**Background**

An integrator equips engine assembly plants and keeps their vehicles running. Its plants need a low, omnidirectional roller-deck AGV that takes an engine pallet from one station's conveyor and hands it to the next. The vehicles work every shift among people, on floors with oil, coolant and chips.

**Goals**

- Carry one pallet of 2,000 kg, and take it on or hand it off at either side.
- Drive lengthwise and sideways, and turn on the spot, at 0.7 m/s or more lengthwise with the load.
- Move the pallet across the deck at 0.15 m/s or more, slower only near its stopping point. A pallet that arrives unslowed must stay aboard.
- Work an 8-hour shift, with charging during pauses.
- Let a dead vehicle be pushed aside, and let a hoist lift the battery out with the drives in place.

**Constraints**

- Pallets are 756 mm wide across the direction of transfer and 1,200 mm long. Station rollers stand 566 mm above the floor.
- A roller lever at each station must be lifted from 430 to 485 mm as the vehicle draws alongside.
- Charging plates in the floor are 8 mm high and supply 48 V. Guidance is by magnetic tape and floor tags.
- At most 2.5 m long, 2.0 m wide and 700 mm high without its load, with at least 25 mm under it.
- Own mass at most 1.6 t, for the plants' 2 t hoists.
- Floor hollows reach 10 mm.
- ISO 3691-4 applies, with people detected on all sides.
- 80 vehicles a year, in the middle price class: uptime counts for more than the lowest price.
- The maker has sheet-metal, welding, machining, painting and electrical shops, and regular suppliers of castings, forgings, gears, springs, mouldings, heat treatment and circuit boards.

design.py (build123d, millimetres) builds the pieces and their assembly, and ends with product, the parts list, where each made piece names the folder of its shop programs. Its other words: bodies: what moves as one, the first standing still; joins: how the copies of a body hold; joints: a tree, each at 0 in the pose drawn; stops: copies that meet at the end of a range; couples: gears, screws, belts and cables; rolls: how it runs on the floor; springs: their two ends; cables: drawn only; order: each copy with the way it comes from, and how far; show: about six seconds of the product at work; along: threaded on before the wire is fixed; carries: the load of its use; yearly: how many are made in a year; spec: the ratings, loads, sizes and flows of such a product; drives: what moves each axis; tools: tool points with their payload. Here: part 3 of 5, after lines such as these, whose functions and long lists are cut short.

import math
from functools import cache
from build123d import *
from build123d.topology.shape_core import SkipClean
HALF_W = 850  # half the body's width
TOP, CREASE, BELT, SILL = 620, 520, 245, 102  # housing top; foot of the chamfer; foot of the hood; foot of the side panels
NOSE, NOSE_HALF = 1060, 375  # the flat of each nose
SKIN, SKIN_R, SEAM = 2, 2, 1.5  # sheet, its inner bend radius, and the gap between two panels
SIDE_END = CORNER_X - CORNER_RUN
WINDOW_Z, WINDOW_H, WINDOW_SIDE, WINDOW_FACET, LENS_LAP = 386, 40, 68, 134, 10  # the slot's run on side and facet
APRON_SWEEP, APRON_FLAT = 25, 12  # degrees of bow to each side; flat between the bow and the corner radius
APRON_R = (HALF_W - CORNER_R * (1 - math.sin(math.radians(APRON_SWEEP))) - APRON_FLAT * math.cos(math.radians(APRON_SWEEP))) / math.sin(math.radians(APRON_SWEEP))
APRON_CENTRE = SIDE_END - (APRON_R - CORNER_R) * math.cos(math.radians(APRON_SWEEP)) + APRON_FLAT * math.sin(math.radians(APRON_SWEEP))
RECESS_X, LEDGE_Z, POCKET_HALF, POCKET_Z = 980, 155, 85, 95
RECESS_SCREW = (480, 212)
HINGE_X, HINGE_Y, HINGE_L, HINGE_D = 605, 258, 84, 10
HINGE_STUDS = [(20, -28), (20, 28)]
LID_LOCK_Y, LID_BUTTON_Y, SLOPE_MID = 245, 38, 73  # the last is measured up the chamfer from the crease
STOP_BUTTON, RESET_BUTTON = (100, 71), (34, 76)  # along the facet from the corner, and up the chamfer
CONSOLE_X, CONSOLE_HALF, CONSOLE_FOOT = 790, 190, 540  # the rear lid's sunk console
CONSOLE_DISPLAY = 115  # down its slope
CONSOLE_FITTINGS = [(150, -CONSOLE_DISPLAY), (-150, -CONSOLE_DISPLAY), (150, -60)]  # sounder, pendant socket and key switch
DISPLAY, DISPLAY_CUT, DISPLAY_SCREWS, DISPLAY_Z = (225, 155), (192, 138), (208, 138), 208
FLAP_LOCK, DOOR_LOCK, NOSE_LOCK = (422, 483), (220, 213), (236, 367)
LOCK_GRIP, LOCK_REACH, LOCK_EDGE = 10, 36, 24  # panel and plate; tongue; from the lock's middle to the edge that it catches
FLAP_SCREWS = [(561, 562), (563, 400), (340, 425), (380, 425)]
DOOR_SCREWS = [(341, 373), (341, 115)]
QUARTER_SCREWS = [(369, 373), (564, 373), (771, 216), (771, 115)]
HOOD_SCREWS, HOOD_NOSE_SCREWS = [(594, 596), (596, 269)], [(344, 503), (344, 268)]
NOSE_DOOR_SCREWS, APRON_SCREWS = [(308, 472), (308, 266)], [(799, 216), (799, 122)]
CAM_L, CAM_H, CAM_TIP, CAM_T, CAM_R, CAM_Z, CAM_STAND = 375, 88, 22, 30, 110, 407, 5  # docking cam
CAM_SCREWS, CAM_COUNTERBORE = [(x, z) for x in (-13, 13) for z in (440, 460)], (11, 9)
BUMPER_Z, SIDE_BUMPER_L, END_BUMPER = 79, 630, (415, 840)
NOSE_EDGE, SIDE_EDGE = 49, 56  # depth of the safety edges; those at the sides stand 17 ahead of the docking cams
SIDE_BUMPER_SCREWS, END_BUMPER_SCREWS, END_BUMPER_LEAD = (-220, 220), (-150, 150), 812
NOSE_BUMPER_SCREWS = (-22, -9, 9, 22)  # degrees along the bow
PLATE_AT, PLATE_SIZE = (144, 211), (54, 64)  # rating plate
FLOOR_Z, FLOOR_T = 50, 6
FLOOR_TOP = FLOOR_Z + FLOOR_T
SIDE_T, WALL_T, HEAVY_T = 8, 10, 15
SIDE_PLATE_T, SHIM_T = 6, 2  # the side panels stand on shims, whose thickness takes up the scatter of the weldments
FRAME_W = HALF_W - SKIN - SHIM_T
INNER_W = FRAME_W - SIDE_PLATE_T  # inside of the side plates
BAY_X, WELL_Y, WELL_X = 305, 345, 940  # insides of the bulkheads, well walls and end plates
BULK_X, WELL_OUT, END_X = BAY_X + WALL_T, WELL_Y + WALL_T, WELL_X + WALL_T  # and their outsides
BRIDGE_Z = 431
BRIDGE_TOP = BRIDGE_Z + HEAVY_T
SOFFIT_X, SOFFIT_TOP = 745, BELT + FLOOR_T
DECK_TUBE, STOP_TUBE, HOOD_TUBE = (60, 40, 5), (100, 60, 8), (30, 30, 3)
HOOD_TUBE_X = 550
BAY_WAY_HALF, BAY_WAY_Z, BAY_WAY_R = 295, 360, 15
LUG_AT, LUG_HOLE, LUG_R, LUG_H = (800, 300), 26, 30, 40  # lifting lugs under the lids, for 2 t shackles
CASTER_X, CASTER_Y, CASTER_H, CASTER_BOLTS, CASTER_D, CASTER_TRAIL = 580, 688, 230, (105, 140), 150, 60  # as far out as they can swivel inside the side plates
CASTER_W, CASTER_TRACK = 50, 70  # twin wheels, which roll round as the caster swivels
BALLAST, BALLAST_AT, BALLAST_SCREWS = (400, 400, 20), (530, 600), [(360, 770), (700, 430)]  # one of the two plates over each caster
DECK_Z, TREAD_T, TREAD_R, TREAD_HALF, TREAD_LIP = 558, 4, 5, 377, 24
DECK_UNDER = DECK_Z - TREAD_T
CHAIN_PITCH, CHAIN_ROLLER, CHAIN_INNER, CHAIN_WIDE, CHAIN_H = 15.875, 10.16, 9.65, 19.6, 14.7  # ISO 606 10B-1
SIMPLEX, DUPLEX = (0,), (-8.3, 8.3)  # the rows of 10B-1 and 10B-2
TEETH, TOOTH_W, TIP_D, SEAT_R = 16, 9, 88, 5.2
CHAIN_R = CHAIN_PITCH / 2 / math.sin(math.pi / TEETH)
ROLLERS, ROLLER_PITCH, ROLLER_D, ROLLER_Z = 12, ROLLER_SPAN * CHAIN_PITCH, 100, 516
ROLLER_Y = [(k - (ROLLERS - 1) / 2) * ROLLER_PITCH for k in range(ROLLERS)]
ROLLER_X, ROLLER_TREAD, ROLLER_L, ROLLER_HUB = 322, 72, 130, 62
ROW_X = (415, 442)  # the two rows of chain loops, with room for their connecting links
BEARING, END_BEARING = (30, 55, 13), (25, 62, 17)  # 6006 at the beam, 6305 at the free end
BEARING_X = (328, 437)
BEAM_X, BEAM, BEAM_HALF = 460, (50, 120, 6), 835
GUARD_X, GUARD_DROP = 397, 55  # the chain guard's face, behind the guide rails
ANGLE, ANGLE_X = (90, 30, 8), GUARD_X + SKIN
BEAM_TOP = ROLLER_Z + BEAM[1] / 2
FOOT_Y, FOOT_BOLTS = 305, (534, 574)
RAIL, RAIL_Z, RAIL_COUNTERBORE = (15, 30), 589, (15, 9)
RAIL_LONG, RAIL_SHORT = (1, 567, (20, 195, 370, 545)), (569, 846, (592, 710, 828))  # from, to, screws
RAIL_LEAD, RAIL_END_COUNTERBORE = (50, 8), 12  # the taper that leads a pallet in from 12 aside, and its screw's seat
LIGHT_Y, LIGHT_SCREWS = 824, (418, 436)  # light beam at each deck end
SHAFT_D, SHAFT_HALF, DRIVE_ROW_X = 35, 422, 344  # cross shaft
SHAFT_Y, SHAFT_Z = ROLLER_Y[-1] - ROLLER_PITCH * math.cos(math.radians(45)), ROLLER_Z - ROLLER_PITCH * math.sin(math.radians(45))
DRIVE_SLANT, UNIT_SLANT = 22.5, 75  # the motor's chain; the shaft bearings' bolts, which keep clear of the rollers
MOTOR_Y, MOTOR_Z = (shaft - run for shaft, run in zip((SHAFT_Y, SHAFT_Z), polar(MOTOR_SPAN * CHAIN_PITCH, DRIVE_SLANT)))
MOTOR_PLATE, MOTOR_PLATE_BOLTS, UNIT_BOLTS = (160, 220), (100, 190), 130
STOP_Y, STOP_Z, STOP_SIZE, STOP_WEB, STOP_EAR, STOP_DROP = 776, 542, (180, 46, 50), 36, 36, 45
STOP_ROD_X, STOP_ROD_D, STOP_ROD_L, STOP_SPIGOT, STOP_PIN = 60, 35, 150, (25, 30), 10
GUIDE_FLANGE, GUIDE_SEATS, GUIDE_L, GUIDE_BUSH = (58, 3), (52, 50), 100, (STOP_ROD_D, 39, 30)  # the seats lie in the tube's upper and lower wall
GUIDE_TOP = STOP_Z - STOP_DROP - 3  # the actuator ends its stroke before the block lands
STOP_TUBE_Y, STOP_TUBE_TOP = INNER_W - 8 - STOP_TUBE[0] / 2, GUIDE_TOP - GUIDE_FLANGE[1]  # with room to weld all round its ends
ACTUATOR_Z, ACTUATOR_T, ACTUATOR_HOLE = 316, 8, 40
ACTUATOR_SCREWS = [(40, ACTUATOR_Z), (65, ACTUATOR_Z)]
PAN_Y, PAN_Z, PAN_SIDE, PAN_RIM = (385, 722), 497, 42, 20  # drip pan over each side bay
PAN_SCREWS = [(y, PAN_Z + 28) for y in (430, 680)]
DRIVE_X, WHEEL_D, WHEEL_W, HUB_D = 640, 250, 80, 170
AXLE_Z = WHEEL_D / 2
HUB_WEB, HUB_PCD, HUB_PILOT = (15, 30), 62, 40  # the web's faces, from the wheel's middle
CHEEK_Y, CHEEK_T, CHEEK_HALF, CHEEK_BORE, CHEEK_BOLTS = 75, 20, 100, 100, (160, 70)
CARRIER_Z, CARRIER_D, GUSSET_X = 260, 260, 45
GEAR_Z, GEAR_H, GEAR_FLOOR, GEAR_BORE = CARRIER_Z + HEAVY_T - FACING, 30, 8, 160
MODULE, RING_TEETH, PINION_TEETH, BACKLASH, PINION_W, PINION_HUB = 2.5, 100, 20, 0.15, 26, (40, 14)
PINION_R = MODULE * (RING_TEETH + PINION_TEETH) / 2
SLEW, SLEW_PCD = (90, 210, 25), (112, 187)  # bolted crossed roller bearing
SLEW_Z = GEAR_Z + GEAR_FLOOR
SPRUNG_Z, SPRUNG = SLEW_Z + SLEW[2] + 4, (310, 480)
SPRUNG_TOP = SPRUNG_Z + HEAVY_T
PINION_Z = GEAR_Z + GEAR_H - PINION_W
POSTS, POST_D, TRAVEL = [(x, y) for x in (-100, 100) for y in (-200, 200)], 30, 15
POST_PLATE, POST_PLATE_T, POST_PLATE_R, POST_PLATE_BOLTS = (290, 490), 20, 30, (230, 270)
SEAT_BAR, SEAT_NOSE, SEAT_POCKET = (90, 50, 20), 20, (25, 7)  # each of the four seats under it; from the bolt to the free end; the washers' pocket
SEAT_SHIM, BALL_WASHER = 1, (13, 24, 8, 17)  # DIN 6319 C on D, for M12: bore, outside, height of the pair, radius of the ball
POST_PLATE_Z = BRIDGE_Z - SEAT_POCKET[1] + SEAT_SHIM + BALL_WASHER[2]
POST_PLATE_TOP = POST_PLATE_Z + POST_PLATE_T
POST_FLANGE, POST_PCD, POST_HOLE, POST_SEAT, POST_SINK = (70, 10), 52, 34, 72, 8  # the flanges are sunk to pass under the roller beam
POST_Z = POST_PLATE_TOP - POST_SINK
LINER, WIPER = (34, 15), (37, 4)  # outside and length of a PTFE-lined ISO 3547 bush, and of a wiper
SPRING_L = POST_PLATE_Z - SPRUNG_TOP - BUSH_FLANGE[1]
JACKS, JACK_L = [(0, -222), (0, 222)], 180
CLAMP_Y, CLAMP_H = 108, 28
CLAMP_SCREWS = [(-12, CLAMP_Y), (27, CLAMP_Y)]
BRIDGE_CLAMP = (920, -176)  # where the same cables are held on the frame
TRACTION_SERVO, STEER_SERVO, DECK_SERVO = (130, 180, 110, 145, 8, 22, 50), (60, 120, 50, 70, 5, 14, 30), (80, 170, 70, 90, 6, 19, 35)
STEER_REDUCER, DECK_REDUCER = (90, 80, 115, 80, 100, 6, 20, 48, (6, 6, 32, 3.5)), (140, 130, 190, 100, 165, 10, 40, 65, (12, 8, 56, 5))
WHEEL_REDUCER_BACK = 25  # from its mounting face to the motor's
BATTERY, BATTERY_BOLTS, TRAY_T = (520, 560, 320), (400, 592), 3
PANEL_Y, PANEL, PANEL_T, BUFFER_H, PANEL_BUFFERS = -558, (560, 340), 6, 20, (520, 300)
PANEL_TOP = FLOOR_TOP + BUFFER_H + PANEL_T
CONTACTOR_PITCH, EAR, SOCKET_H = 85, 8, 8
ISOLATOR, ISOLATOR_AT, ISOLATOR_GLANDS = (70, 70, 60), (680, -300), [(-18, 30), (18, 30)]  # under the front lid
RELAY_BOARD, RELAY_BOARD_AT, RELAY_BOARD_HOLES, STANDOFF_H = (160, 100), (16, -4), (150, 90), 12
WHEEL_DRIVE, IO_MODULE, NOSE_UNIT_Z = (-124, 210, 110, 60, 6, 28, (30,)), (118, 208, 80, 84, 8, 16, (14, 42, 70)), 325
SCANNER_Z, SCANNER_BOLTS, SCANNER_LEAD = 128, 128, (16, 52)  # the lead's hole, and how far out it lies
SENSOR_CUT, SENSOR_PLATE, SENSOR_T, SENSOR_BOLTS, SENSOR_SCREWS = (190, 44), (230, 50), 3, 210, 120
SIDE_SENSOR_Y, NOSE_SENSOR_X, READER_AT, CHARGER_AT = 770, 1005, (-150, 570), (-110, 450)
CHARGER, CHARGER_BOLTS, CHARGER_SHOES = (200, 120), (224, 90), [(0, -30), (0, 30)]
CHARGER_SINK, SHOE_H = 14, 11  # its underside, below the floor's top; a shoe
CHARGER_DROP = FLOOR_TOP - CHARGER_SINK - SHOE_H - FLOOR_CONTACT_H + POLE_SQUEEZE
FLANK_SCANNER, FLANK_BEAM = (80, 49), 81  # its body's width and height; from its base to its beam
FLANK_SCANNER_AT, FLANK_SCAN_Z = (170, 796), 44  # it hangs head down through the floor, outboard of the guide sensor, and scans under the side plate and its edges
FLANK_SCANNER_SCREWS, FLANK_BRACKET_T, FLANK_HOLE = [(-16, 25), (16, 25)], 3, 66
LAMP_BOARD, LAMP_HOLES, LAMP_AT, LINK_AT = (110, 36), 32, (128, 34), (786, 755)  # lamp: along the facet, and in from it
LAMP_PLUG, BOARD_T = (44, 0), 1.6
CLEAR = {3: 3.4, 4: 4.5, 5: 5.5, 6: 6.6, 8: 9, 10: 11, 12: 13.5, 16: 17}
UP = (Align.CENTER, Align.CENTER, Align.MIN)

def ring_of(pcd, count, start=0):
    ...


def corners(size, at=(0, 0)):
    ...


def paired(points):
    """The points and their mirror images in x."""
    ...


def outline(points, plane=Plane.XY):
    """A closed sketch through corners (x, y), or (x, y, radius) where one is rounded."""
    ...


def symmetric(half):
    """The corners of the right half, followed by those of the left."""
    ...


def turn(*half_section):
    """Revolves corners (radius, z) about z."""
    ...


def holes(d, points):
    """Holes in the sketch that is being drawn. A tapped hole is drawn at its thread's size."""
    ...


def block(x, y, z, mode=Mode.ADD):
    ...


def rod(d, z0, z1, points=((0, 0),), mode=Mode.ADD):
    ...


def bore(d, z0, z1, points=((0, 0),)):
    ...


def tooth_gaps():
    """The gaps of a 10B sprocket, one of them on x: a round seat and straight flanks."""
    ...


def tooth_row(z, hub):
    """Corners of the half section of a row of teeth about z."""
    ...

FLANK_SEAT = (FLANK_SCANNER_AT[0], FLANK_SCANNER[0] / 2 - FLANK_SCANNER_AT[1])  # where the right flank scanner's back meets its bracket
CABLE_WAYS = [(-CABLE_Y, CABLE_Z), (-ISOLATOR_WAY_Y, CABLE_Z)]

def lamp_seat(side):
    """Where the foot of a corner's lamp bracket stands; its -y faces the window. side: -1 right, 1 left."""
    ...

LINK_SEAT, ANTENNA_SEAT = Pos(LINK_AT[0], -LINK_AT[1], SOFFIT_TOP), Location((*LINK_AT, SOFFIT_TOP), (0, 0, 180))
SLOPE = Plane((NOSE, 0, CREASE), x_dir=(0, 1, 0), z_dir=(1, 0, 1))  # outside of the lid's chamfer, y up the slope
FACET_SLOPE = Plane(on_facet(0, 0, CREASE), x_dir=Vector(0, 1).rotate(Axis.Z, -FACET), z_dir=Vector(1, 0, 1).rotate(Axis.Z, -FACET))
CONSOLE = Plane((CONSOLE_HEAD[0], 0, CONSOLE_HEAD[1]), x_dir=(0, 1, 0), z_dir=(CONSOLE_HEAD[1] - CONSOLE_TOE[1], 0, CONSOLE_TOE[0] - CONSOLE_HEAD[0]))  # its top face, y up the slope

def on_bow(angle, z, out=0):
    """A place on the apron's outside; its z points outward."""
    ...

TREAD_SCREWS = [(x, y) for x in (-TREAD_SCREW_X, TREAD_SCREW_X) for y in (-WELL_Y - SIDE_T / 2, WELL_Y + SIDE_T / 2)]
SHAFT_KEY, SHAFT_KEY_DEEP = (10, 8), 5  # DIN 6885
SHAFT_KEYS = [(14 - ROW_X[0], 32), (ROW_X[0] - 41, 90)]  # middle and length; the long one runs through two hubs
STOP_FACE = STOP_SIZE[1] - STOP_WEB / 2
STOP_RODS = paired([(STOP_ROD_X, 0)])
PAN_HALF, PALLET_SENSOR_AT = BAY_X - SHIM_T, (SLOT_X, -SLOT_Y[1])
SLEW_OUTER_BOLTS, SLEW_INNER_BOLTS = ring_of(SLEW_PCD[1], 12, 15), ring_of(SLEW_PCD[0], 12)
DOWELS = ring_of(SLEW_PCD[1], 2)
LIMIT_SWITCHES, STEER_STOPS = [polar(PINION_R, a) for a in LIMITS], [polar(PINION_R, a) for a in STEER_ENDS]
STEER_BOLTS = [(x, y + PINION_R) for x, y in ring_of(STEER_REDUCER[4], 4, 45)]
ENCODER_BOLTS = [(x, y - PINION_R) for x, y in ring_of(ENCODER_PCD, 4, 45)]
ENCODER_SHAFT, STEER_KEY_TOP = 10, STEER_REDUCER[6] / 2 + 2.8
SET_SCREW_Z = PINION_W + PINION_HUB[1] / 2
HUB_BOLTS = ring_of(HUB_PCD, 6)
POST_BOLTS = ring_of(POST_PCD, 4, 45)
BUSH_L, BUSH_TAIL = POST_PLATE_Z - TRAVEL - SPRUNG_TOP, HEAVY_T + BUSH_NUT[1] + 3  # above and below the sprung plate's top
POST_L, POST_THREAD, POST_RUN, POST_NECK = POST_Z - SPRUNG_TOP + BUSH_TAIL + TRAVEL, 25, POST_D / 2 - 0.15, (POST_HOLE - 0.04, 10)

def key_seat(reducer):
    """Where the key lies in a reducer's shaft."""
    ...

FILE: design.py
@cache
def make_encoder_shaft():
    with BuildPart() as shaft:
        rod(30, -29.9, -10.1)
        rod(ENCODER_SHAFT - 0.02, -10.1, 40)
        block((ENCODER_SHAFT / 2 - 1, ENCODER_SHAFT), (-5, 5), (6, 40), Mode.SUBTRACT)  # flat for the set screw
    return shaft.part


@cache
def make_caster_top():
    """Its plate seats up against z = 0."""
    with BuildPart() as top:
        with BuildSketch():
            RectangleRounded(140, 175, 12)
            holes(CLEAR[12], corners(CASTER_BOLTS))
        extrude(amount=-10)
        turn((0, -10), (58, -10), (58, -20), (20, -20), (20, -32), (28, -32), (28, -40), (0, -40))
    return top.part


CASTER_AXLE, CASTER_HUB = (-CASTER_TRAIL, 0, CASTER_D / 2 - CASTER_H), CASTER_W - 6


@cache
def make_caster_fork():
    x, _, z = CASTER_AXLE
    inner, outer = CASTER_TRACK / 2 - CASTER_HUB / 2 - 0.1, CASTER_TRACK / 2 + CASTER_HUB / 2 + 0.1
    with BuildPart() as fork:
        extrude(outline([(40, -26), (-55, -26), (x - 32, z - 26, 22), (x + 26, z - 26, 22)], Plane.XZ), 8, both=True)
        rod(130, -31.9, -20.1)
        rod(100, -48, -31.9)
        bore(40.1, -32, -20)
        bore(56.2, -40.1, -31.9)
        with Locations(CASTER_AXLE):
            with Locations(Plane.XZ):
                rod(25, -outer, outer)
                rod(36, -inner, inner)
                for way in (-1, 1):
                    rod(36, way * outer, way * (CASTER_TRACK + CASTER_W) / 2)
    return fork.part


@cache
def make_caster_wheel():
    with BuildPart() as wheel:
        half = [(12.55, CASTER_HUB / 2), (32, CASTER_HUB / 2), (36, 8), (CASTER_D / 2 - 22, 8), (CASTER_D / 2 - 18, CASTER_W / 2), (CASTER_D / 2, CASTER_W / 2 - 1, 5)]
        turn(*half, *[(p[0], -p[1], *p[2:]) for p in reversed(half)])
    return wheel.part


@cache
def make_chain(links, rows):
    """A loop round two sprockets, at the origin and so many links along x. Its plates are drawn as bands"""
    span = links * CHAIN_PITCH
    pins = [(k * CHAIN_PITCH, way * CHAIN_R) for k in range(1, links) for way in (-1, 1)]
    pins += [p for k in range(TEETH // 2 + 1) for x, y in [polar(CHAIN_R, 90 + k * 360 / TEETH)] for p in ((x, y), (span - x, y))]
    faces = [rows[0] - CHAIN_WIDE / 2, *[row + way * CHAIN_INNER / 2 for row in rows for way in (-1, 1)], rows[-1] + CHAIN_WIDE / 2]
    with BuildPart() as chain:
        for z0, z1 in zip(faces[::2], faces[1::2]):
            with BuildSketch(Plane.XY.offset(z0)):
                with Locations((span / 2, 0)):
                    SlotCenterToCenter(span, 2 * CHAIN_R + CHAIN_H)
                    SlotCenterToCenter(span, 2 * CHAIN_R - CHAIN_H, mode=Mode.SUBTRACT)
            extrude(amount=z1 - z0)
        rod(CHAIN_ROLLER, faces[1], faces[-2], pins)
    return chain.part


SPROCKET_HUB, SPROCKET_SCREW_Z = 60, 15  # the set screw stands so far from the last row


@cache
def make_sprocket(shaft, key, rows, length):
    """The teeth lie about z = 0 and the hub points along z; keyway and set screw are on x."""
    face, teeth = rows[0] - TOOTH_W / 2, [p for row in rows for p in tooth_row(row, SPROCKET_HUB)]
    with BuildPart() as sprocket:
        turn((shaft / 2, face), *teeth[1:], (SPROCKET_HUB / 2, face + length), (shaft / 2, face + length))
        extrude(Plane.XY.offset(face) * tooth_gaps(), rows[-1] - rows[0] + TOOTH_W, dir=(0, 0, 1), mode=Mode.SUBTRACT)
        block((0, shaft / 2 + 3.3), (-key / 2, key / 2), (-length, length), Mode.SUBTRACT)
        with Locations(Plane.YZ):
            bore(6, 0, SPROCKET_HUB, [(0, rows[-1] + SPROCKET_SCREW_Z)])
    return sprocket.part


UNIT_SCREW_Z = 38


@cache
def make_shaft_bearing_housing():
    """UCFL207 with its insert's outer ring."""
    with BuildPart() as housing:
        with BuildSketch():
            Circle(45)
            with Locations(*paired([(UNIT_BOLTS / 2, 0)])):
                Circle(15.5)
            make_hull()
            holes(16, paired([(UNIT_BOLTS / 2, 0)]))
        extrude(amount=15)
        with Locations((0, 0, 15)):
            Cone(43, 41.5, 17, align=UP)
        bore(46.2, 0, 32)
        bore(54.1, 14.9, 23.1)
    return housing.part


@cache
def make_shaft_bearing_ring():
    with BuildPart() as ring:
        rod(46.1, 1.5, 44.4)
        rod(54, 15, 23)  # the balls
        bore(SHAFT_D, 0, 45)
        with Locations(Plane.YZ):
            bore(8, 0, 30, [(0, UNIT_SCREW_Z)])
    return ring.part


ACTUATOR_EYE = STOP_Z + STOP_PIN - ACTUATOR_Z  # between its eyes, run out


@cache
def make_actuator_case():
    """Its lower eye lies on the x axis."""
    with BuildPart() as case:
        block((-8, 8), (-11, 11), (-11, 17))
        with BuildSketch(Plane.XY.offset(17)):
            with Locations((0, -20)):
                SlotCenterToCenter(40, 40, rotation=90)
        extrude(amount=32)
        rod(32, 49, 170)
        rod(38, 49, 112, [(0, -40)])
        bore(24.1, 140 - STOP_DROP, 160)
        bore(18.1, 160, 170)
        Cylinder(CLEAR[8] / 2, 16, rotation=(0, 90, 0), mode=Mode.SUBTRACT)
    return case.part


@cache
def make_actuator_rod():
    with BuildPart() as ram:
        rod(24, 140, 160)
        rod(18, 160, ACTUATOR_EYE + 10)
        with Locations((0, 0, ACTUATOR_EYE)):
            Cylinder(4.03, 18, rotation=(90, 0, 0), mode=Mode.SUBTRACT)
    return ram.part


def edge_section(skirt):
    """A safety edge's section as (out from the wall, z): a round nose, and at the ends of the vehicle a skirt under it."""
    deep = NOSE_EDGE if skirt else SIDE_EDGE
    nose = [(0, BUMPER_Z + 21), (deep - 27, BUMPER_Z + 21, 20), (deep, BUMPER_Z + 10, 10), (deep, BUMPER_Z - 10, 10)]
    return nose + ([(32, BUMPER_Z - 19), (36, 30, 3), (0, 30)] if skirt else [(deep - 27, BUMPER_Z - 21, 20), (0, BUMPER_Z - 21)])


EDGE_THREAD = 9


@cache
def make_side_bumper(length, screws):
    """Its back lies on y = 0."""
    with BuildPart() as bumper:
        extrude(outline([(-p[0], *p[1:]) for p in edge_section(False)], Plane.YZ), length / 2, both=True)
        with Locations(Plane.XZ):
            bore(5, 0, EDGE_THREAD, [(x, BUMPER_Z) for x in screws])
    return bumper.part


@cache
def make_nose_bumper():
    sweep = APRON_SWEEP + 1
    with BuildPart() as bumper:
        section = outline([(APRON_R + p[0], *p[1:]) for p in edge_section(True)], Plane((APRON_CENTRE, 0, 0), x_dir=polar(1, -sweep), z_dir=polar(1, -sweep - 90)))
        revolve(section, Axis((APRON_CENTRE, 0, 0), (0, 0, 1)), 2 * sweep)
        with Locations(*[on_bow(a, BUMPER_Z) for a in NOSE_BUMPER_SCREWS]):
            bore(5, -1, EDGE_THREAD)
    return bumper.part


@cache
def make_lock_body():
    """Its head seats on z = 0."""
    with BuildPart() as body:
        turn((7.05, 4), (14, 4), (17, 1.5), (17, 0), (11, 0), (11, -LOCK_GRIP), (7.05, -LOCK_GRIP))
    return body.part


@cache
def make_lock_tongue():
    """The keyed insert and its tongue, which points along x."""
    with BuildPart() as tongue:
        rod(14, -LOCK_GRIP, 3.5)
        with BuildSketch(Plane.XY.offset(-LOCK_GRIP - 0.1)):
            with Locations((LOCK_REACH / 2 - 5, 0)):
                SlotOverall(LOCK_REACH + 10, 20)
        extrude(amount=-3)
        rod(14, -LOCK_GRIP - 0.1, -LOCK_GRIP)
        block((-4, 4), (-1.5, 1.5), (0, 3.5), Mode.SUBTRACT)
    return tongue.part


@cache
def make_hinge_leaf(fixed):
    """The pin lies along y; the leaf reaches under the sheet toward -x if it is the fixed one."""
    way, third = -1 if fixed else 1, HINGE_L / 6
    knuckles = [(-HINGE_L / 2, -third - 0.1), (third + 0.1, HINGE_L / 2)] if fixed else [(-third, third)]
    with BuildPart() as leaf:
        block((way * (HINGE_D / 2 + 1), way * 32), (-HINGE_L / 2, HINGE_L / 2), (-HINGE_D / 2, -SKIN))
        for y0, y1 in knuckles:
            block((0, way * HINGE_D), (y0, y1), (-HINGE_D / 2, -SKIN))
            with Locations(Plane.XZ):
                rod(HINGE_D, -y1, -y0)
        with Locations(Plane.XZ):
            rod(5 if fixed else 5.04, -third - 0.1, third + 0.1, mode=Mode.ADD if fixed else Mode.SUBTRACT)
        bore(CLEAR[4], -HINGE_D, 0, [(way * x, y) for x, y in HINGE_STUDS])
    return leaf.part


@cache
def make_stop_button_body():
    with BuildPart() as body:
        turn((0, 5), (9.1, 5), (9.1, 11), (14.75, 11, 1.2), (14.75, 0), (11, 0), (11, -13), (0, -13))
    return body.part


@cache
def make_stop_button_head():
    with BuildPart() as head:
        turn((0, 10), (9, 10), (9, 20), (20, 20, 1.5), (20, 37, 8), (0, 37))
    return head.part


@cache
def make_stop_button_contacts():
    with BuildPart() as contacts:
        block((-14.75, 14.75), (-14.75, 14.75), (-19, -13))
        for x in (-10, 0.3):
            block((x, x + 9.7), (-19, 19), (-47, -19))
    return contacts.part


@cache
def make_panel_fitting(head, high):
    """A push button, key switch, sounder or socket for a 22.3 mm hole."""
    with BuildPart() as fitting:
        turn((0, high - 0.5), (8.5, high - 0.5), (9, high), (head / 2 - 1.5, high), (head / 2, high - 1.5), (head / 2, 0), (11, 0), (11, -20), (9, -20), (9, -32), (0, -32))
    return fitting.part


SCREEN = (154, 88)


@cache
def make_display():
    with BuildPart() as display:
        with BuildSketch():
            RectangleRounded(*DISPLAY, 4)
        extrude(amount=7)
        chamfer(display.edges().group_by(Axis.Z)[-1], 1.5)
        with BuildSketch():
            RectangleRounded(DISPLAY_CUT[0] - 1, DISPLAY_CUT[1] - 1, 3)
        extrude(amount=-30)
        block((-SCREEN[0] / 2, SCREEN[0] / 2), (-SCREEN[1] / 2, SCREEN[1] / 2), (4, 7), Mode.SUBTRACT)
        bore(4, 0, 5, corners(DISPLAY_SCREWS))
    return display.part


@cache
def make_screen():
    with BuildPart() as screen:
        block((-SCREEN[0] / 2, SCREEN[0] / 2), (-SCREEN[1] / 2, SCREEN[1] / 2), (4, 5.5))
    return screen.part


@cache
def make_scanner():
    """Its back lies on x = 0, with its bolts at z = 0."""
    with BuildPart() as scanner:
        extrude(outline([(0, -50), (100, -50, 35), (100, 50, 35), (0, 50)], Plane.XY.offset(-25)), 48)
        block((0, 6), (-SCANNER_BOLTS / 2 - 10, SCANNER_BOLTS / 2 + 10), (-14, 14))
        with Locations(Plane.YZ):
            bore(CLEAR[6], 0, 6, paired([(SCANNER_BOLTS / 2, 0)]))
    return scanner.part


@cache
def make_scanner_head():
    with BuildPart() as head:
        turn((0, 23), (32, 23), (42, 52), (42, 60, 3), (0, 60))
    return head.part


@cache
def make_flank_scanner():
    """It stands on z = 0 about its axis, with its back toward -y and its plug underneath."""
    half, high = FLANK_SCANNER[0] / 2, FLANK_SCANNER[1]
    with BuildPart() as scanner:
        extrude(outline(symmetric([(half, -half, 3), (half, half, half - 1)])), high, dir=(0, 0, 1))
        rod(14, -SOCKET_H, 0)
        with Locations(Plane.XZ.offset(half)):
            bore(5, -10, 0, FLANK_SCANNER_SCREWS)
    return scanner.part


@cache
def make_flank_scanner_head():
    low, beam = FLANK_SCANNER[1], FLANK_BEAM
    with BuildPart() as head:
        turn((0, low), (26, low), (31, beam + 8), (31, beam + 14, 3), (0, beam + 14))
    return head.part


def socket_x(length, count, k):
    return (k - (count - 1) / 2) * length / count


@cache
def make_unit(length, wide, high, sockets, plug, rows, hung=False, finned=False):
    """A closed unit with an ear at each end. Its rows of sockets stand on top, or on its +y side if it hangs on a wall."""
    spots = [socket_x(length, sockets, k) for k in range(sockets)]
    with BuildPart() as unit:
        with BuildSketch():
            RectangleRounded(length + 4 * EAR, min(wide, 40), 4)
            holes(CLEAR[5], paired([(length / 2 + EAR, 0)]))
        extrude(amount=4)
        with BuildSketch():
            RectangleRounded(length, wide, 3)
        extrude(amount=high)
        places = [(x, row) for x in spots for row in rows]
        if hung:
            with Locations(Plane.XZ):
                rod(plug, -wide / 2 - SOCKET_H, 0, places)
        else:
            rod(plug, high, high + SOCKET_H, places)
        if finned:
            first = 16 if hung else rows[-1] + plug // 2 + 6
            with Locations(*[(0, way * y, high) for way in (-1, 1) for y in range(first, wide // 2 - 4, 8)]):
                Box(length, 4, 24, mode=Mode.SUBTRACT)
    return unit.part


@cache
def make_isolator():
    """Its glands face -y. The handle turns and takes a padlock; it is drawn fixed"""
    length, wide, high = ISOLATOR
    with BuildPart() as switch:
        with BuildSketch():
            RectangleRounded(length + 4 * EAR, 40, 4)
            holes(CLEAR[5], paired([(length / 2 + EAR, 0)]))
        extrude(amount=4)
        with BuildSketch():
            RectangleRounded(length, wide, 6)
        extrude(amount=high)
        with Locations(Plane.XZ):
            rod(24, 0, wide / 2 + SOCKET_H, ISOLATOR_GLANDS)
        rod(54, high, high + 8)
        with BuildSketch(Plane.XY.offset(high + 8)):
            SlotOverall(64, 14)
        extrude(amount=22)
        with Locations((20, 0, high + 19)):
            Cylinder(4, 14, rotation=(90, 0, 0), mode=Mode.SUBTRACT)
    return switch.part


BATTERY_POSTS = [(90, -220), (0, -220), (CHARGER_AT[0], 220), (-90, -220)]  # sealed plugs, away from the deck's slots: plus, minus, charger, CAN


@cache
def make_battery():
    (long, wide, high) = BATTERY
    with BuildPart() as battery:
        with BuildSketch():
            RectangleRounded(long, wide, 8)
        extrude(amount=high)
        with BuildSketch():
            RectangleRounded(BATTERY_BOLTS[0] + 50, BATTERY_BOLTS[1] + 30, 6)
            holes(8, corners(BATTERY_BOLTS))
        extrude(amount=7)
        rod(30, high, high + 12, BATTERY_POSTS)
        with Locations(Plane.YZ.offset(200), Plane.YZ.offset(-200)):
            with Locations((0, high)):
                Torus(30, 6)  # lifting eyes
    return battery.part


@cache
def make_floor_sensor(length, wide):
    """Hangs under z = 0."""
    with BuildPart() as sensor:
        with BuildSketch():
            RectangleRounded(length, wide, 4)
        extrude(amount=-25)
        rod(12, 0, SOCKET_H)
        bore(4, -10, 0, paired([(SENSOR_SCREWS / 2, 0)]))
    return sensor.part

CHARGER_TOP, CHARGER_PLUGS = 56, [(-70, 0), (70, 0)]  # the lift's command and supply


@cache
def make_charger_block():
    with BuildPart() as collector:
        with BuildSketch():
            RectangleRounded(CHARGER_BOLTS[0] + 20, CHARGER[1], 6)
            holes(CLEAR[6], corners(CHARGER_BOLTS))
        extrude(amount=8)
        with BuildSketch(Plane.XY.offset(-CHARGER_SINK)):
            RectangleRounded(*CHARGER, 8)
        extrude(amount=CHARGER_SINK + CHARGER_TOP)
        rod(28, CHARGER_TOP, CHARGER_TOP + SOCKET_H)
        rod(16, CHARGER_TOP, CHARGER_TOP + SOCKET_H, CHARGER_PLUGS)
        bore(24.1, -CHARGER_SINK, 0, CHARGER_SHOES)
        with BuildSketch():
            SlotCenterToCenter(math.dist(*CHARGER_SHOES), 32.1, rotation=90)
        extrude(amount=CHARGER_DROP + 10, mode=Mode.SUBTRACT)
    return collector.part


@cache
def make_charger_ram():
    """Carries both shoes inside the block."""
    with BuildPart() as ram:
        with BuildSketch():
            SlotCenterToCenter(math.dist(*CHARGER_SHOES), 32, rotation=90)
        extrude(amount=10)
    return ram.part


@cache
def make_charger_shoe():
    """With the sprung plunger that lowers it, which is drawn solid and run out"""
    with BuildPart() as shoe:
        extrude(outline(symmetric([(80, 0), (65, -SHOE_H)]), Plane.XZ), 15, both=True)
        rod(24, 0, CHARGER_SINK + CHARGER_DROP)
    return shoe.part


@cache
def make_light_block(lens):
    """Light switch or reflector; it hangs under z = 0 and looks along -x."""
    with BuildPart() as unit:
        block((-18, 18), (-6, 6), (-19, 0))
        if lens:
            with Locations(Plane.YZ):
                rod(7, -20, -18, [(0, -6)])
        bore(3, -8, 0, paired([((LIGHT_SCREWS[1] - LIGHT_SCREWS[0]) / 2, 0)]))
    return unit.part


@cache
def make_data_link():
    with BuildPart() as link:
        with BuildSketch():
            RectangleRounded(50, 34, 3)
        extrude(amount=14)
        with Locations((-LAMP_HOLES / 2, 0, 14), (LAMP_HOLES / 2, 0, 14)):
            CounterBoreHole(CLEAR[3] / 2, 3.5, 14 - BOARD_T)
        rod(12, 14, 16)
    return link.part


@cache
def make_antenna():
    """It looks out of the steel body through a corner window."""
    with BuildPart() as antenna:
        with BuildSketch():
            RectangleRounded(50, 34, 3)
            holes(CLEAR[3], paired([(LAMP_HOLES / 2, 0)]))
        extrude(amount=BOARD_T)
        block((-10, 10), (-17, 17), (0, 10))
    return antenna.part


@cache
def make_barrel_sensor():  # M12; it looks along -z
    with BuildPart() as switch:
        rod(12, 0, 70)
        rod(10, 70, 70 + SOCKET_H)
    return switch.part


# ================================================================ where each copy stands
HERE, REAR, FLIP = Location(), Rot(0, 0, 180), Rot(180, 0, 0)
ENDS = (HERE, REAR)


def both(*places):
    """The places, and the same turned about z: front then rear, or right side then left."""
    return [end * place for end in ENDS for place in places]


def facing(at, z, x=None):
    return Plane(at, x_dir=x, z_dir=z).location


def side(y):
    """Upright at -y, looking out of the right side; its own x and y are the vehicle's x and z."""
    return Plane.XZ.offset(y).location


def front(x):
    """Upright at x, looking forward; its own x and y are the vehicle's y and z."""
    return Plane.YZ.offset(x).location


def on(places, points=((0, 0),), z=0, then=HERE):
    """The points, at height z, on each of the places."""
    return [place * Pos(x, y, z) * then for place in places for x, y in points]


def on_corners(point):
    p, n = FACET_SLOPE.from_local_coords(point), FACET_SLOPE.z_dir
    return both(facing(p, n), facing((p.X, -p.Y, p.Z), (n.X, -n.Y, n.Z)))


def radial(places, z, r):
    """On x of each place, looking outward."""
    return on(places, [(r, 0)], z, Rot(0, 90, 0))


X, Y, Z = (1, 0, 0), (0, 1, 0), (0, 0, 1)
BACK = (-1, 0, 0)
OUTSIDE, NOSES, DRIVES = both(side(HALF_W)), both(front(NOSE)), both(Pos(DRIVE_X, 0, 0))
BULKHEADS = [front(BAY_X), front(-BULK_X)]
WINDOW_AT = side(HALF_W - 2 * SKIN) * Pos(SIDE_END, WINDOW_Z)
HINGES = both(*[Pos(HINGE_X, way * HINGE_Y, TOP) for way in (-1, 1)])
CONSOLE_AT = REAR * CONSOLE.location
DISPLAYS = on(OUTSIDE, [(0, DISPLAY_Z)]) + on([CONSOLE_AT], [(0, -CONSOLE_DISPLAY)])
LID_LOCKS = on(both(SLOPE.location), paired([(LID_LOCK_Y, SLOPE_MID)]), then=Rot(0, 0, -90))
LOCKS = LID_LOCKS + on(NOSES, paired([NOSE_LOCK]), then=Rot(0, 0, 90)) + on(OUTSIDE, paired([DOOR_LOCK]), then=Rot(0, 0, -90)) + on(OUTSIDE, paired([FLAP_LOCK]), then=Rot(0, 0, -90))
STOP_BUTTONS = on_corners(STOP_BUTTON)
BUTTONS = on_corners(RESET_BUTTON) + on([SLOPE.location], paired([(LID_BUTTON_Y, SLOPE_MID)]))
FITTINGS = on([CONSOLE_AT], CONSOLE_FITTINGS)
FLANKS, PANEL_SCREWS = both(side(FRAME_W)), paired(FLAP_SCREWS + DOOR_SCREWS + QUARTER_SCREWS + HOOD_SCREWS + APRON_SCREWS)
BUMPERS = both(Pos(0, -FRAME_W, 0))
END_BUMPERS = on(BUMPERS, paired([(sum(END_BUMPER) / 2, 0)]))
RAILS = both(*[facing((GUARD_X, 0, RAIL_Z), BACK, (0, way, 0)) for way in (-1, 1)])
ROLLER_AT = both(*[facing((0, y, ROLLER_Z), X, Y) for y in ROLLER_Y])  # z on these is the vehicle's x
FEET = both(Pos(0, -FOOT_Y, BRIDGE_TOP), Pos(0, FOOT_Y, BRIDGE_TOP))
LIGHTS = [both(Pos(sum(LIGHT_SCREWS) / 2, way * LIGHT_Y, BEAM_TOP)) for way in (-1, 1)]
SHAFT_BEARINGS = [facing((way * BAY_X, SHAFT_Y, SHAFT_Z), (-way, 0, 0), (0, *polar(1, UNIT_SLANT))) for way in (1, -1)]
SHAFT_SPROCKETS = [facing((way * ROW_X[0], SHAFT_Y, SHAFT_Z), (-way, 0, 0), Z) for way in (-1, 1)]
INPUT_SPROCKET, MOTOR_SPROCKET = facing((DRIVE_ROW_X, SHAFT_Y, SHAFT_Z), X, Z), facing((DRIVE_ROW_X, MOTOR_Y, MOTOR_Z), BACK, Z)
SHAFT_KEY_AT = [Pos(x, SHAFT_Y, SHAFT_Z + SHAFT_D / 2 - SHAFT_KEY_DEEP) for x, _ in SHAFT_KEYS]
MOTOR_PLATE_AT = front(BAY_X - WALL_T) * Pos(MOTOR_Y, MOTOR_Z)
DECK_GEAR = [facing((BAY_X - WALL_T, MOTOR_Y, MOTOR_Z), X, Z)]
STOPS = both(Pos(0, -STOP_Y, 0))
PAN_SEATS = on(both(front(BAY_X)), paired(PAN_SCREWS), then=FLIP)
PLATE_SEATS = [at * Location((x, y, BRIDGE_Z), (0, 0, 180 * (x < 0))) for at in DRIVES for x, y in corners(POST_PLATE_BOLTS)]
BUSH_ENDS = [bush * end for bush in on(DRIVES, POSTS, SPRUNG_TOP) for end in (Pos(0, 0, BUSH_L), Pos(0, 0, -BUSH_TAIL) * FLIP)]
BRIDGE_CLAMPS = both(facing((BRIDGE_CLAMP[0] - CLAMP_Y, BRIDGE_CLAMP[1], BRIDGE_TOP), (0, 0, -1), Y))
WHEELS = on(DRIVES, z=AXLE_Z, then=Rot(90, 0, 0))
WHEEL_GEARS = on(WHEELS, z=-CHEEK_Y)
MESH = Rot(0, 0, 180 / PINION_TEETH)
STEER_GEARS, ENCODERS = on(DRIVES, [(0, PINION_R)], SPRUNG_TOP, FLIP), on(DRIVES, [(0, -PINION_R)], SPRUNG_TOP, FLIP)
STEER_SHAFTS, ENCODER_SHAFTS = on(DRIVES, [(0, PINION_R)], SPRUNG_TOP, MESH * FLIP), on(DRIVES, [(0, -PINION_R)], SPRUNG_TOP, MESH * FLIP)
STEER_PINIONS, ENCODER_PINIONS = on(DRIVES, [(0, PINION_R)], PINION_Z, MESH), on(DRIVES, [(0, -PINION_R)], PINION_Z, MESH)
TRACTION_MOTORS, STEER_MOTORS, DECK_MOTOR = on(WHEEL_GEARS, z=-WHEEL_REDUCER_BACK), on(STEER_GEARS, z=-STEER_REDUCER[2]), on(DECK_GEAR, z=-DECK_REDUCER[2])
CASTERS = [Pos(x, y, CASTER_H) for x in (CASTER_X, -CASTER_X) for y in (-CASTER_Y, CASTER_Y)]
PANEL_AT = Pos(0, PANEL_Y, PANEL_TOP)
SENSORS = both(Location((NOSE_SENSOR_X, 0, FLOOR_TOP), (0, 0, 90))) + both(Pos(0, -SIDE_SENSOR_Y, FLOOR_TOP)) + [Pos(*READER_AT, FLOOR_TOP)]
BRACKETS = both(lamp_seat(-1), lamp_seat(1)) + both(LINK_SEAT) + [REAR * ANTENNA_SEAT]
UPRIGHTS = on(BRACKETS, [(0, SKIN)], WINDOW_Z - SOFFIT_TOP, Rot(90, 0, 0))
STANDOFFS = on(UPRIGHTS, paired([(LAMP_HOLES / 2, 0)])) + on([PANEL_AT * Pos(*RELAY_BOARD_AT)], corners(RELAY_BOARD_HOLES), -PANEL_T)
NOSE_UNITS = [both(front(END_X) * Pos(unit[0], NOSE_UNIT_Z)) for unit in (WHEEL_DRIVE, IO_MODULE)]
SCANNERS = both(Pos(END_X + SKIN, 0, SCANNER_Z))
FLANK_BRACKETS = both(Pos(*FLANK_SEAT, FLOOR_TOP))
FLANK_SCANNERS = on(FLANK_BRACKETS, [(0, -FLANK_SCANNER[0] / 2)], FLANK_SCAN_Z + FLANK_BEAM - FLOOR_TOP, FLIP)
COLLECTOR, ISOLATOR_SEAT = [Pos(*CHARGER_AT, FLOOR_TOP)], [Pos(*ISOLATOR_AT, BRIDGE_TOP)]

AT = {
    "Floor": [Pos(0, 0, FLOOR_Z)],
    "Bulkhead": BULKHEADS,
    "Bay wall": both(side(WELL_Y)),
    "Deck tube": both(Pos(0, -WELL_Y - SIDE_T / 2, DECK_UNDER - DECK_TUBE[1] / 2)),
    "Stop tube": both(Pos(0, -STOP_TUBE_Y, STOP_TUBE_TOP - STOP_TUBE[1] / 2)),
    "Side plate": both(side(INNER_W)),
    "Well wall": both(side(WELL_Y), side(-WELL_OUT)),
    "End plate": both(front(WELL_X)),
    "Bridge": on(DRIVES, z=BRIDGE_Z),
    "Plate seat": PLATE_SEATS,
    "Lifting lug": on(both(side(LUG_AT[1]), side(-LUG_AT[1])), [(LUG_AT[0], BRIDGE_TOP)], -HEAVY_T / 2),
    "Caster plate": both(Pos(0, 0, CASTER_H + HEAVY_T) * FLIP, Pos(0, 0, CASTER_H)),
    "Soffit": on(ENDS, z=BELT),
    "Bumper plate": on(ENDS, z=FLOOR_Z),
    "Nose frame": on(NOSES, z=-SKIN - SIDE_T),
    "Apron tab": on(both(front(RECESS_X)), paired([RECESS_SCREW]), -SKIN - SIDE_T),
    "Grommet": on(BULKHEADS, CABLE_WAYS),
    "Edge trim": both(Pos(0, -WELL_Y - SIDE_T / 2, BAY_WAY_Z)),

    "Hood top": ENDS,
    "Hood tube": both(Location((HOOD_TUBE_X, 0, TOP - SKIN - HOOD_TUBE[1] / 2), (0, 0, 90)) * FLIP),
    "Right corner cover": ENDS,
    "Left corner cover": ENDS,
    "Corner window": both(WINDOW_AT, Pos(0, 0, 2 * WINDOW_Z) * FLIP * WINDOW_AT),
    "Front lid": [HERE],
    "Rear lid": [REAR],
    "Console": [CONSOLE_AT],
    "Console cheek": [REAR * side(CONSOLE_HALF), REAR * side(-CONSOLE_HALF - SKIN)],
    "Nose door": on(NOSES, z=-SKIN),
    "Side flap": on(OUTSIDE, z=-SKIN),
    "Side door": on(OUTSIDE, z=-SKIN),
    "Quarter panel": both(side(HALF_W - SKIN), side(HALF_W) * Rot(0, 180, 0)),
    "Apron": ENDS,
    "Ledge": both(Pos(0, 0, LEDGE_Z - SKIN), Pos(0, 0, LEDGE_Z) * FLIP),
    "Recess wall": both(front(RECESS_X - SKIN), front(RECESS_X) * Rot(0, 180, 0)),
    "Scanner pocket": both(front(END_X)),
    "Docking cam": on(OUTSIDE, [(0, CAM_Z)], CAM_STAND),
    "Cam spacer": on(OUTSIDE, [(0, CAM_Z)]),
    "Cam screw": on(OUTSIDE, CAM_SCREWS, CAM_STAND + CAM_T - CAM_COUNTERBORE[1]),
    "Rating plate": on(OUTSIDE, [PLATE_AT]),
    "Panel shim": on(FLANKS, PANEL_SCREWS + CAM_SCREWS),
    "Panel screw": on(OUTSIDE, PANEL_SCREWS),
    "Nose screw": on(NOSES, paired(NOSE_DOOR_SCREWS + HOOD_NOSE_SCREWS)) + on(both(front(RECESS_X)), paired([RECESS_SCREW])),
    "Hinge fixed leaf": HINGES,
    "Hinge moving leaf": HINGES,
    "Hood stud": on(HINGES, [(-x, y) for x, y in HINGE_STUDS], 0, FLIP),
    "Lid stud": on(HINGES, HINGE_STUDS, 0, FLIP),
    "Hood stud nut": on(HINGES, [(-x, y) for x, y in HINGE_STUDS], -HINGE_D / 2, FLIP),
    "Lid stud nut": on(HINGES, HINGE_STUDS, -HINGE_D / 2, FLIP),
    "Lock body": LOCKS,
    "Lock nut": on(LOCKS, z=-SKIN, then=FLIP),
    "Lock tongue": LOCKS,
    "Stop button disc": STOP_BUTTONS,
    "Stop button body": on(STOP_BUTTONS, z=1),
    "Stop button head": on(STOP_BUTTONS, z=1),
    "Stop button contacts": on(STOP_BUTTONS, z=1),
    "Stop button nut": on(STOP_BUTTONS, z=-SKIN, then=FLIP),
    "Push button": BUTTONS,
    "Sounder": FITTINGS[:1],
    "Pendant socket": FITTINGS[1:2],
    "Key switch": FITTINGS[2:],
    "Panel nut": on(BUTTONS + FITTINGS, z=-SKIN, then=FLIP),
    "Display": DISPLAYS,
    "Display screen": DISPLAYS,
    "Display screw": on(DISPLAYS, corners(DISPLAY_SCREWS), -SKIN, FLIP),
    "Side bumper": BUMPERS,
    "End bumper": END_BUMPERS,
    "Nose bumper": ENDS,
    "Side bumper screw": [p for edges, screws in ((BUMPERS, SIDE_BUMPER_SCREWS), (END_BUMPERS, END_BUMPER_SCREWS)) for p in on(edges, [(x, SIDE_PLATE_T) for x in screws], BUMPER_Z, Rot(-90, 0, 0))],
    "Nose bumper screw": both(*[on_bow(a, BUMPER_Z, -SKIN - 0.01) * FLIP for a in NOSE_BUMPER_SCREWS]),

    "Tread plate": [Pos(0, 0, DECK_UNDER)],
    "Tread screw": on([HERE], TREAD_SCREWS, DECK_Z),
    "Drip pan": on(ENDS, z=PAN_Z),
    "Pan shim": PAN_SEATS,
    "Pan screw": on(PAN_SEATS, z=SHIM_T + SKIN),
    "Pallet sensor": on(ENDS, [PALLET_SENSOR_AT], DECK_UNDER - 6, FLIP),
    "Pallet sensor nut": [at * way * Pos(0, 0, SKIN / 2) for at in on(ENDS, [PALLET_SENSOR_AT], PAN_Z + SKIN / 2) for way in (HERE, FLIP)],
    "Long rail": RAILS,
    "Short rail": RAILS,
    "Rail screw": on(RAILS, [(x, 0) for x in RAIL_LONG[2] + RAIL_SHORT[2][:-1]], RAIL[0] - RAIL_COUNTERBORE[1]),
    "Rail end screw": on(RAILS, [(RAIL_SHORT[2][-1], 0)], RAIL[0] - RAIL_END_COUNTERBORE),
    "Roller beam": both(facing((BEAM_X + BEAM[0] / 2, 0, ROLLER_Z), BACK, Y)),
    "Guide angle": both(Location((ANGLE_X, 0, BEAM_TOP), (0, 0, -90))),
    "Chain guard": both(front(GUARD_X)),
    "Beam foot": FEET,
    "Foot screw": on(FEET, [(x, 0) for x in FOOT_BOLTS], WALL_T),
    "Roller": on(ROLLER_AT, z=ROLLER_X),
    "Stub axle": on(ROLLER_AT, z=BEAM_X, then=FLIP),
    "Axle spacer": on(ROLLER_AT, z=BEARING_X[1] + BEARING[2]),
    "Axle washer": on(ROLLER_AT, z=BEAM_X + BEAM[0]),
    "Axle nut": on(ROLLER_AT, z=BEAM_X + BEAM[0] + 3),
    "Roller bearing inner": on(ROLLER_AT, z=BEARING_X[1]),
    "Roller bearing outer": on(ROLLER_AT, z=BEARING_X[1]),
    "End bearing inner": on(ROLLER_AT, z=BEARING_X[0]),
    "End bearing outer": on(ROLLER_AT, z=BEARING_X[0]),
    "Circlip": on(ROLLER_AT, z=BEARING_X[0], then=FLIP),
    "Roller chain": both(*[facing((ROW_X[1 - k % 2], y, ROLLER_Z), X, Y) for k, y in enumerate(ROLLER_Y[:-1])]),
    "Drive chain": [facing((way * ROW_X[0], SHAFT_Y, SHAFT_Z), X, (0, 1, 1)) for way in (1, -1)],
    "Motor chain": [facing((DRIVE_ROW_X, MOTOR_Y, MOTOR_Z), X, (0, *polar(1, DRIVE_SLANT)))],
    "Light switch": LIGHTS[0],
    "Reflector": LIGHTS[1],
    "Light screw": [p for k in (0, 1) for p in on([LIGHTS[0][k], LIGHTS[1][k]], paired([((LIGHT_SCREWS[1] - LIGHT_SCREWS[0]) / 2, 0)]), ANGLE[2])],
    "Cross shaft": [Pos(0, SHAFT_Y, SHAFT_Z)],
    "Shaft key": SHAFT_KEY_AT[:1],
    "Long key": SHAFT_KEY_AT[1:],
    "Shaft sprocket": SHAFT_SPROCKETS,
    "Input sprocket": [INPUT_SPROCKET],
    "Shaft sprocket screw": radial(SHAFT_SPROCKETS + on([INPUT_SPROCKET], z=DUPLEX[-1]), SPROCKET_SCREW_Z, SHAFT_D / 2 + 3 + 8),
    "Shaft bearing housing": SHAFT_BEARINGS,
    "Shaft bearing ring": SHAFT_BEARINGS,
    "Shaft bearing screw": radial(SHAFT_BEARINGS, UNIT_SCREW_Z, SHAFT_D / 2 + 8),
    "Shaft bearing bolt": on(SHAFT_BEARINGS, paired([(UNIT_BOLTS / 2, 0)]), -WALL_T, FLIP),
    "Shaft bearing nut": on(SHAFT_BEARINGS, paired([(UNIT_BOLTS / 2, 0)]), 15),
    "Motor plate": [MOTOR_PLATE_AT],
    "Motor plate washer": on([MOTOR_PLATE_AT], corners(MOTOR_PLATE_BOLTS), 0, FLIP),
    "Motor plate screw": on([MOTOR_PLATE_AT], corners(MOTOR_PLATE_BOLTS), -2, FLIP),
    "Deck reducer case": DECK_GEAR,
    "Deck reducer output": DECK_GEAR,
    "Deck reducer input": DECK_MOTOR,
    "Deck reducer screw": on(DECK_GEAR, ring_of(DECK_REDUCER[4], 4, 45), -10, FLIP),
    "Deck servo": DECK_MOTOR,
    "Deck servo rotor": DECK_MOTOR,
    "Deck servo screw": on(DECK_MOTOR, ring_of(DECK_SERVO[3], 4, 45), -10, FLIP),
    "Motor key": on(DECK_GEAR, then=key_seat(DECK_REDUCER).location),
    "Motor sprocket": [MOTOR_SPROCKET],
    "Motor sprocket screw": radial([MOTOR_SPROCKET], DUPLEX[-1] + SPROCKET_SCREW_Z, DECK_REDUCER[6] / 2 + 3 + 6),
    "Stop block": on(STOPS, z=STOP_Z),
    "Stop buffer": on(STOPS, paired([((STOP_SIZE[0] - STOP_EAR) / 2, STOP_FACE)]), STOP_Z),
    "Stop rod": on(STOPS, STOP_RODS, STOP_Z),
    "Stop pin": on(STOPS, [(0, STOP_WEB / 2)], STOP_Z + STOP_PIN, Rot(90, 0, 0)),
    "Stop guide": on(STOPS, STOP_RODS, STOP_TUBE_TOP),
    "Upper stop bush": on(STOPS, STOP_RODS, GUIDE_TOP - 0.5 - GUIDE_BUSH[2]),
    "Lower stop bush": on(STOPS, STOP_RODS, GUIDE_TOP - GUIDE_L + 0.5 + GUIDE_BUSH[2], FLIP),
    "Actuator case": on(STOPS, z=ACTUATOR_Z),
    "Actuator rod": on(STOPS, z=ACTUATOR_Z),
    "Actuator bracket": both(facing((0, -INNER_W, ACTUATOR_Z), Y, X)),
    "Actuator bracket screw": on(both(facing((0, -INNER_W, ACTUATOR_Z), Y, X)), [(x, 0) for x, _ in ACTUATOR_SCREWS], ACTUATOR_T),
    "Actuator screw": on(STOPS, [(-8, 0)], ACTUATOR_Z, Rot(0, -90, 0)),

    "Sprung plate": on(DRIVES, z=SPRUNG_Z),
    "Steering hub": on(DRIVES, z=SLEW_Z + SLEW[2]),
    "Slewing outer ring": on(DRIVES, z=SLEW_Z),
    "Slewing inner ring": on(DRIVES, z=SLEW_Z),
    "Inner ring screw": on(DRIVES, SLEW_INNER_BOLTS, SPRUNG_TOP),
    "Outer ring screw": on(DRIVES, SLEW_OUTER_BOLTS, SLEW_Z + SLEW[2] - 8.6),
    "Ring gear": on(DRIVES, z=GEAR_Z),
    "Gear dowel": on(DRIVES, DOWELS, CARRIER_Z + 1.5),
    "Carrier plate": on(DRIVES, z=CARRIER_Z),
    "Cable clamp": on(DRIVES, z=CARRIER_Z),
    "Cable clamp screw": on(DRIVES, CLAMP_SCREWS, CARRIER_Z - CLAMP_H, FLIP),
    "Bridge clamp": BRIDGE_CLAMPS,
    "Bridge clamp screw": on(BRIDGE_CLAMPS, CLAMP_SCREWS, -CLAMP_H, FLIP),
    "Carrier cheek": WHEEL_GEARS,
    "Gusset": [at * front(x - WALL_T / 2) * Pos(CHEEK_Y, CARRIER_Z) for at in DRIVES for x in (-GUSSET_X, GUSSET_X)],
    "Wheel hub": WHEELS,
    "Tyre": WHEELS,
    "Wheel screw": on(WHEELS, HUB_BOLTS, HUB_WEB[1]),
    "Wheel reducer case": WHEEL_GEARS,
    "Wheel reducer output": WHEEL_GEARS,
    "Wheel reducer input": TRACTION_MOTORS,
    "Wheel reducer screw": on(WHEEL_GEARS, corners(CHEEK_BOLTS), -12, FLIP),
    "Traction servo": TRACTION_MOTORS,
    "Traction servo rotor": TRACTION_MOTORS,
    "Traction servo screw": on(TRACTION_MOTORS, ring_of(TRACTION_SERVO[3], 4, 45), -10, FLIP),
    "Steering reducer case": STEER_GEARS,
    "Steering reducer output": STEER_SHAFTS,
    "Steering reducer input": STEER_MOTORS,
    "Steering reducer screw": on(DRIVES, STEER_BOLTS, SPRUNG_TOP + 10),
    "Steering servo": STEER_MOTORS,
    "Steering servo rotor": STEER_MOTORS,
    "Steering servo screw": on(STEER_MOTORS, ring_of(STEER_SERVO[3], 4, 45), -10, FLIP),
    "Steering key": on(STEER_SHAFTS, then=key_seat(STEER_REDUCER).location),
    "Steering pinion": STEER_PINIONS,
    "Steering pinion screw": radial(STEER_PINIONS, SET_SCREW_Z, STEER_REDUCER[6] / 2 + 2.5 + 6),
    "Encoder case": ENCODERS,
    "Encoder shaft": ENCODER_SHAFTS,
    "Encoder screw": on(DRIVES, ENCODER_BOLTS, SPRUNG_TOP + 6),
    "Encoder pinion": ENCODER_PINIONS,
    "Encoder pinion screw": radial(ENCODER_PINIONS, SET_SCREW_Z, ENCODER_SHAFT / 2 - 1 + 16),
    "Limit switch": on(DRIVES, LIMIT_SWITCHES, GEAR_Z + 2),
    "Limit switch nut": [at * Pos(*p, SPRUNG_Z + HEAVY_T / 2) * way * Pos(0, 0, HEAVY_T / 2) for at in DRIVES for way in (HERE, FLIP) for p in LIMIT_SWITCHES],
    "Steering stop": on(DRIVES, STEER_STOPS, SPRUNG_Z),
    "Steering stop screw": on(DRIVES, STEER_STOPS, SPRUNG_TOP),
    "Seat shim": on(PLATE_SEATS, z=-SEAT_POCKET[1]),
    "Cone washer": on(PLATE_SEATS, z=SEAT_SHIM - SEAT_POCKET[1]),
    "Ball washer": on(PLATE_SEATS, z=SEAT_SHIM - SEAT_POCKET[1]),
    "Post plate": on(DRIVES, z=POST_PLATE_Z),
    "Post plate screw": on(DRIVES, corners(POST_PLATE_BOLTS), POST_PLATE_TOP),
    "Jack screw": on(DRIVES, JACKS, POST_PLATE_TOP + TRAVEL + 1),
    "Guide post": on(DRIVES, POSTS, POST_Z),
    "Post screw": on(on(DRIVES, POSTS, POST_Z), POST_BOLTS, POST_FLANGE[1]),
    "Post washer": on(DRIVES, POSTS, POST_Z - POST_L, FLIP),
    "Post end bolt": on(DRIVES, POSTS, POST_Z - POST_L - 4, FLIP),
    "Bush nut": on(DRIVES, POSTS, SPRUNG_Z, FLIP),
    "Guide bush": on(DRIVES, POSTS, SPRUNG_TOP),
    "Bush liner": on(BUSH_ENDS, z=-WIPER[1] - 0.5 - LINER[1]),
    "Wiper": on(BUSH_ENDS, z=-WIPER[1]),
    "Spring": on(DRIVES, POSTS, POST_PLATE_Z - SPRING_L),
    "Caster top": CASTERS,
    "Caster fork": CASTERS,
    "Caster wheel": on(CASTERS, [(-CASTER_TRAIL, way * CASTER_TRACK / 2) for way in (-1, 1)], CASTER_AXLE[2], Rot(90, 0, 0)),
    "Caster screw": on(CASTERS, corners(CASTER_BOLTS), -10, FLIP),
    "Ballast plate": [p for z in (CASTER_H + HEAVY_T, CASTER_H + HEAVY_T + BALLAST[2]) for p in both(Pos(0, 0, z + BALLAST[2]) * FLIP, Pos(0, 0, z))],
    "Ballast screw": both(*[Pos(x, way * y, CASTER_H + HEAVY_T + 2 * BALLAST[2]) for way in (-1, 1) for x, y in BALLAST_SCREWS]),

    "Battery tray": [Pos(0, 0, FLOOR_TOP)],
    "Battery": [Pos(0, 0, FLOOR_TOP + TRAY_T)],
    "Battery washer": on([HERE], corners(BATTERY_BOLTS), FLOOR_TOP + TRAY_T + 7),
    "Battery screw": on([HERE], corners(BATTERY_BOLTS), FLOOR_TOP + TRAY_T + 7 + 1.6),
    "Isolator": ISOLATOR_SEAT,
    "Isolator screw": on(ISOLATOR_SEAT, paired([(ISOLATOR[0] / 2 + EAR, 0)]), 4),
    "Buffer": on([PANEL_AT], corners(PANEL_BUFFERS), -PANEL_T - BUFFER_H),
    "Control plate": on([PANEL_AT], z=-PANEL_T),
    "Control plate screw": on([PANEL_AT], corners(PANEL_BUFFERS)),
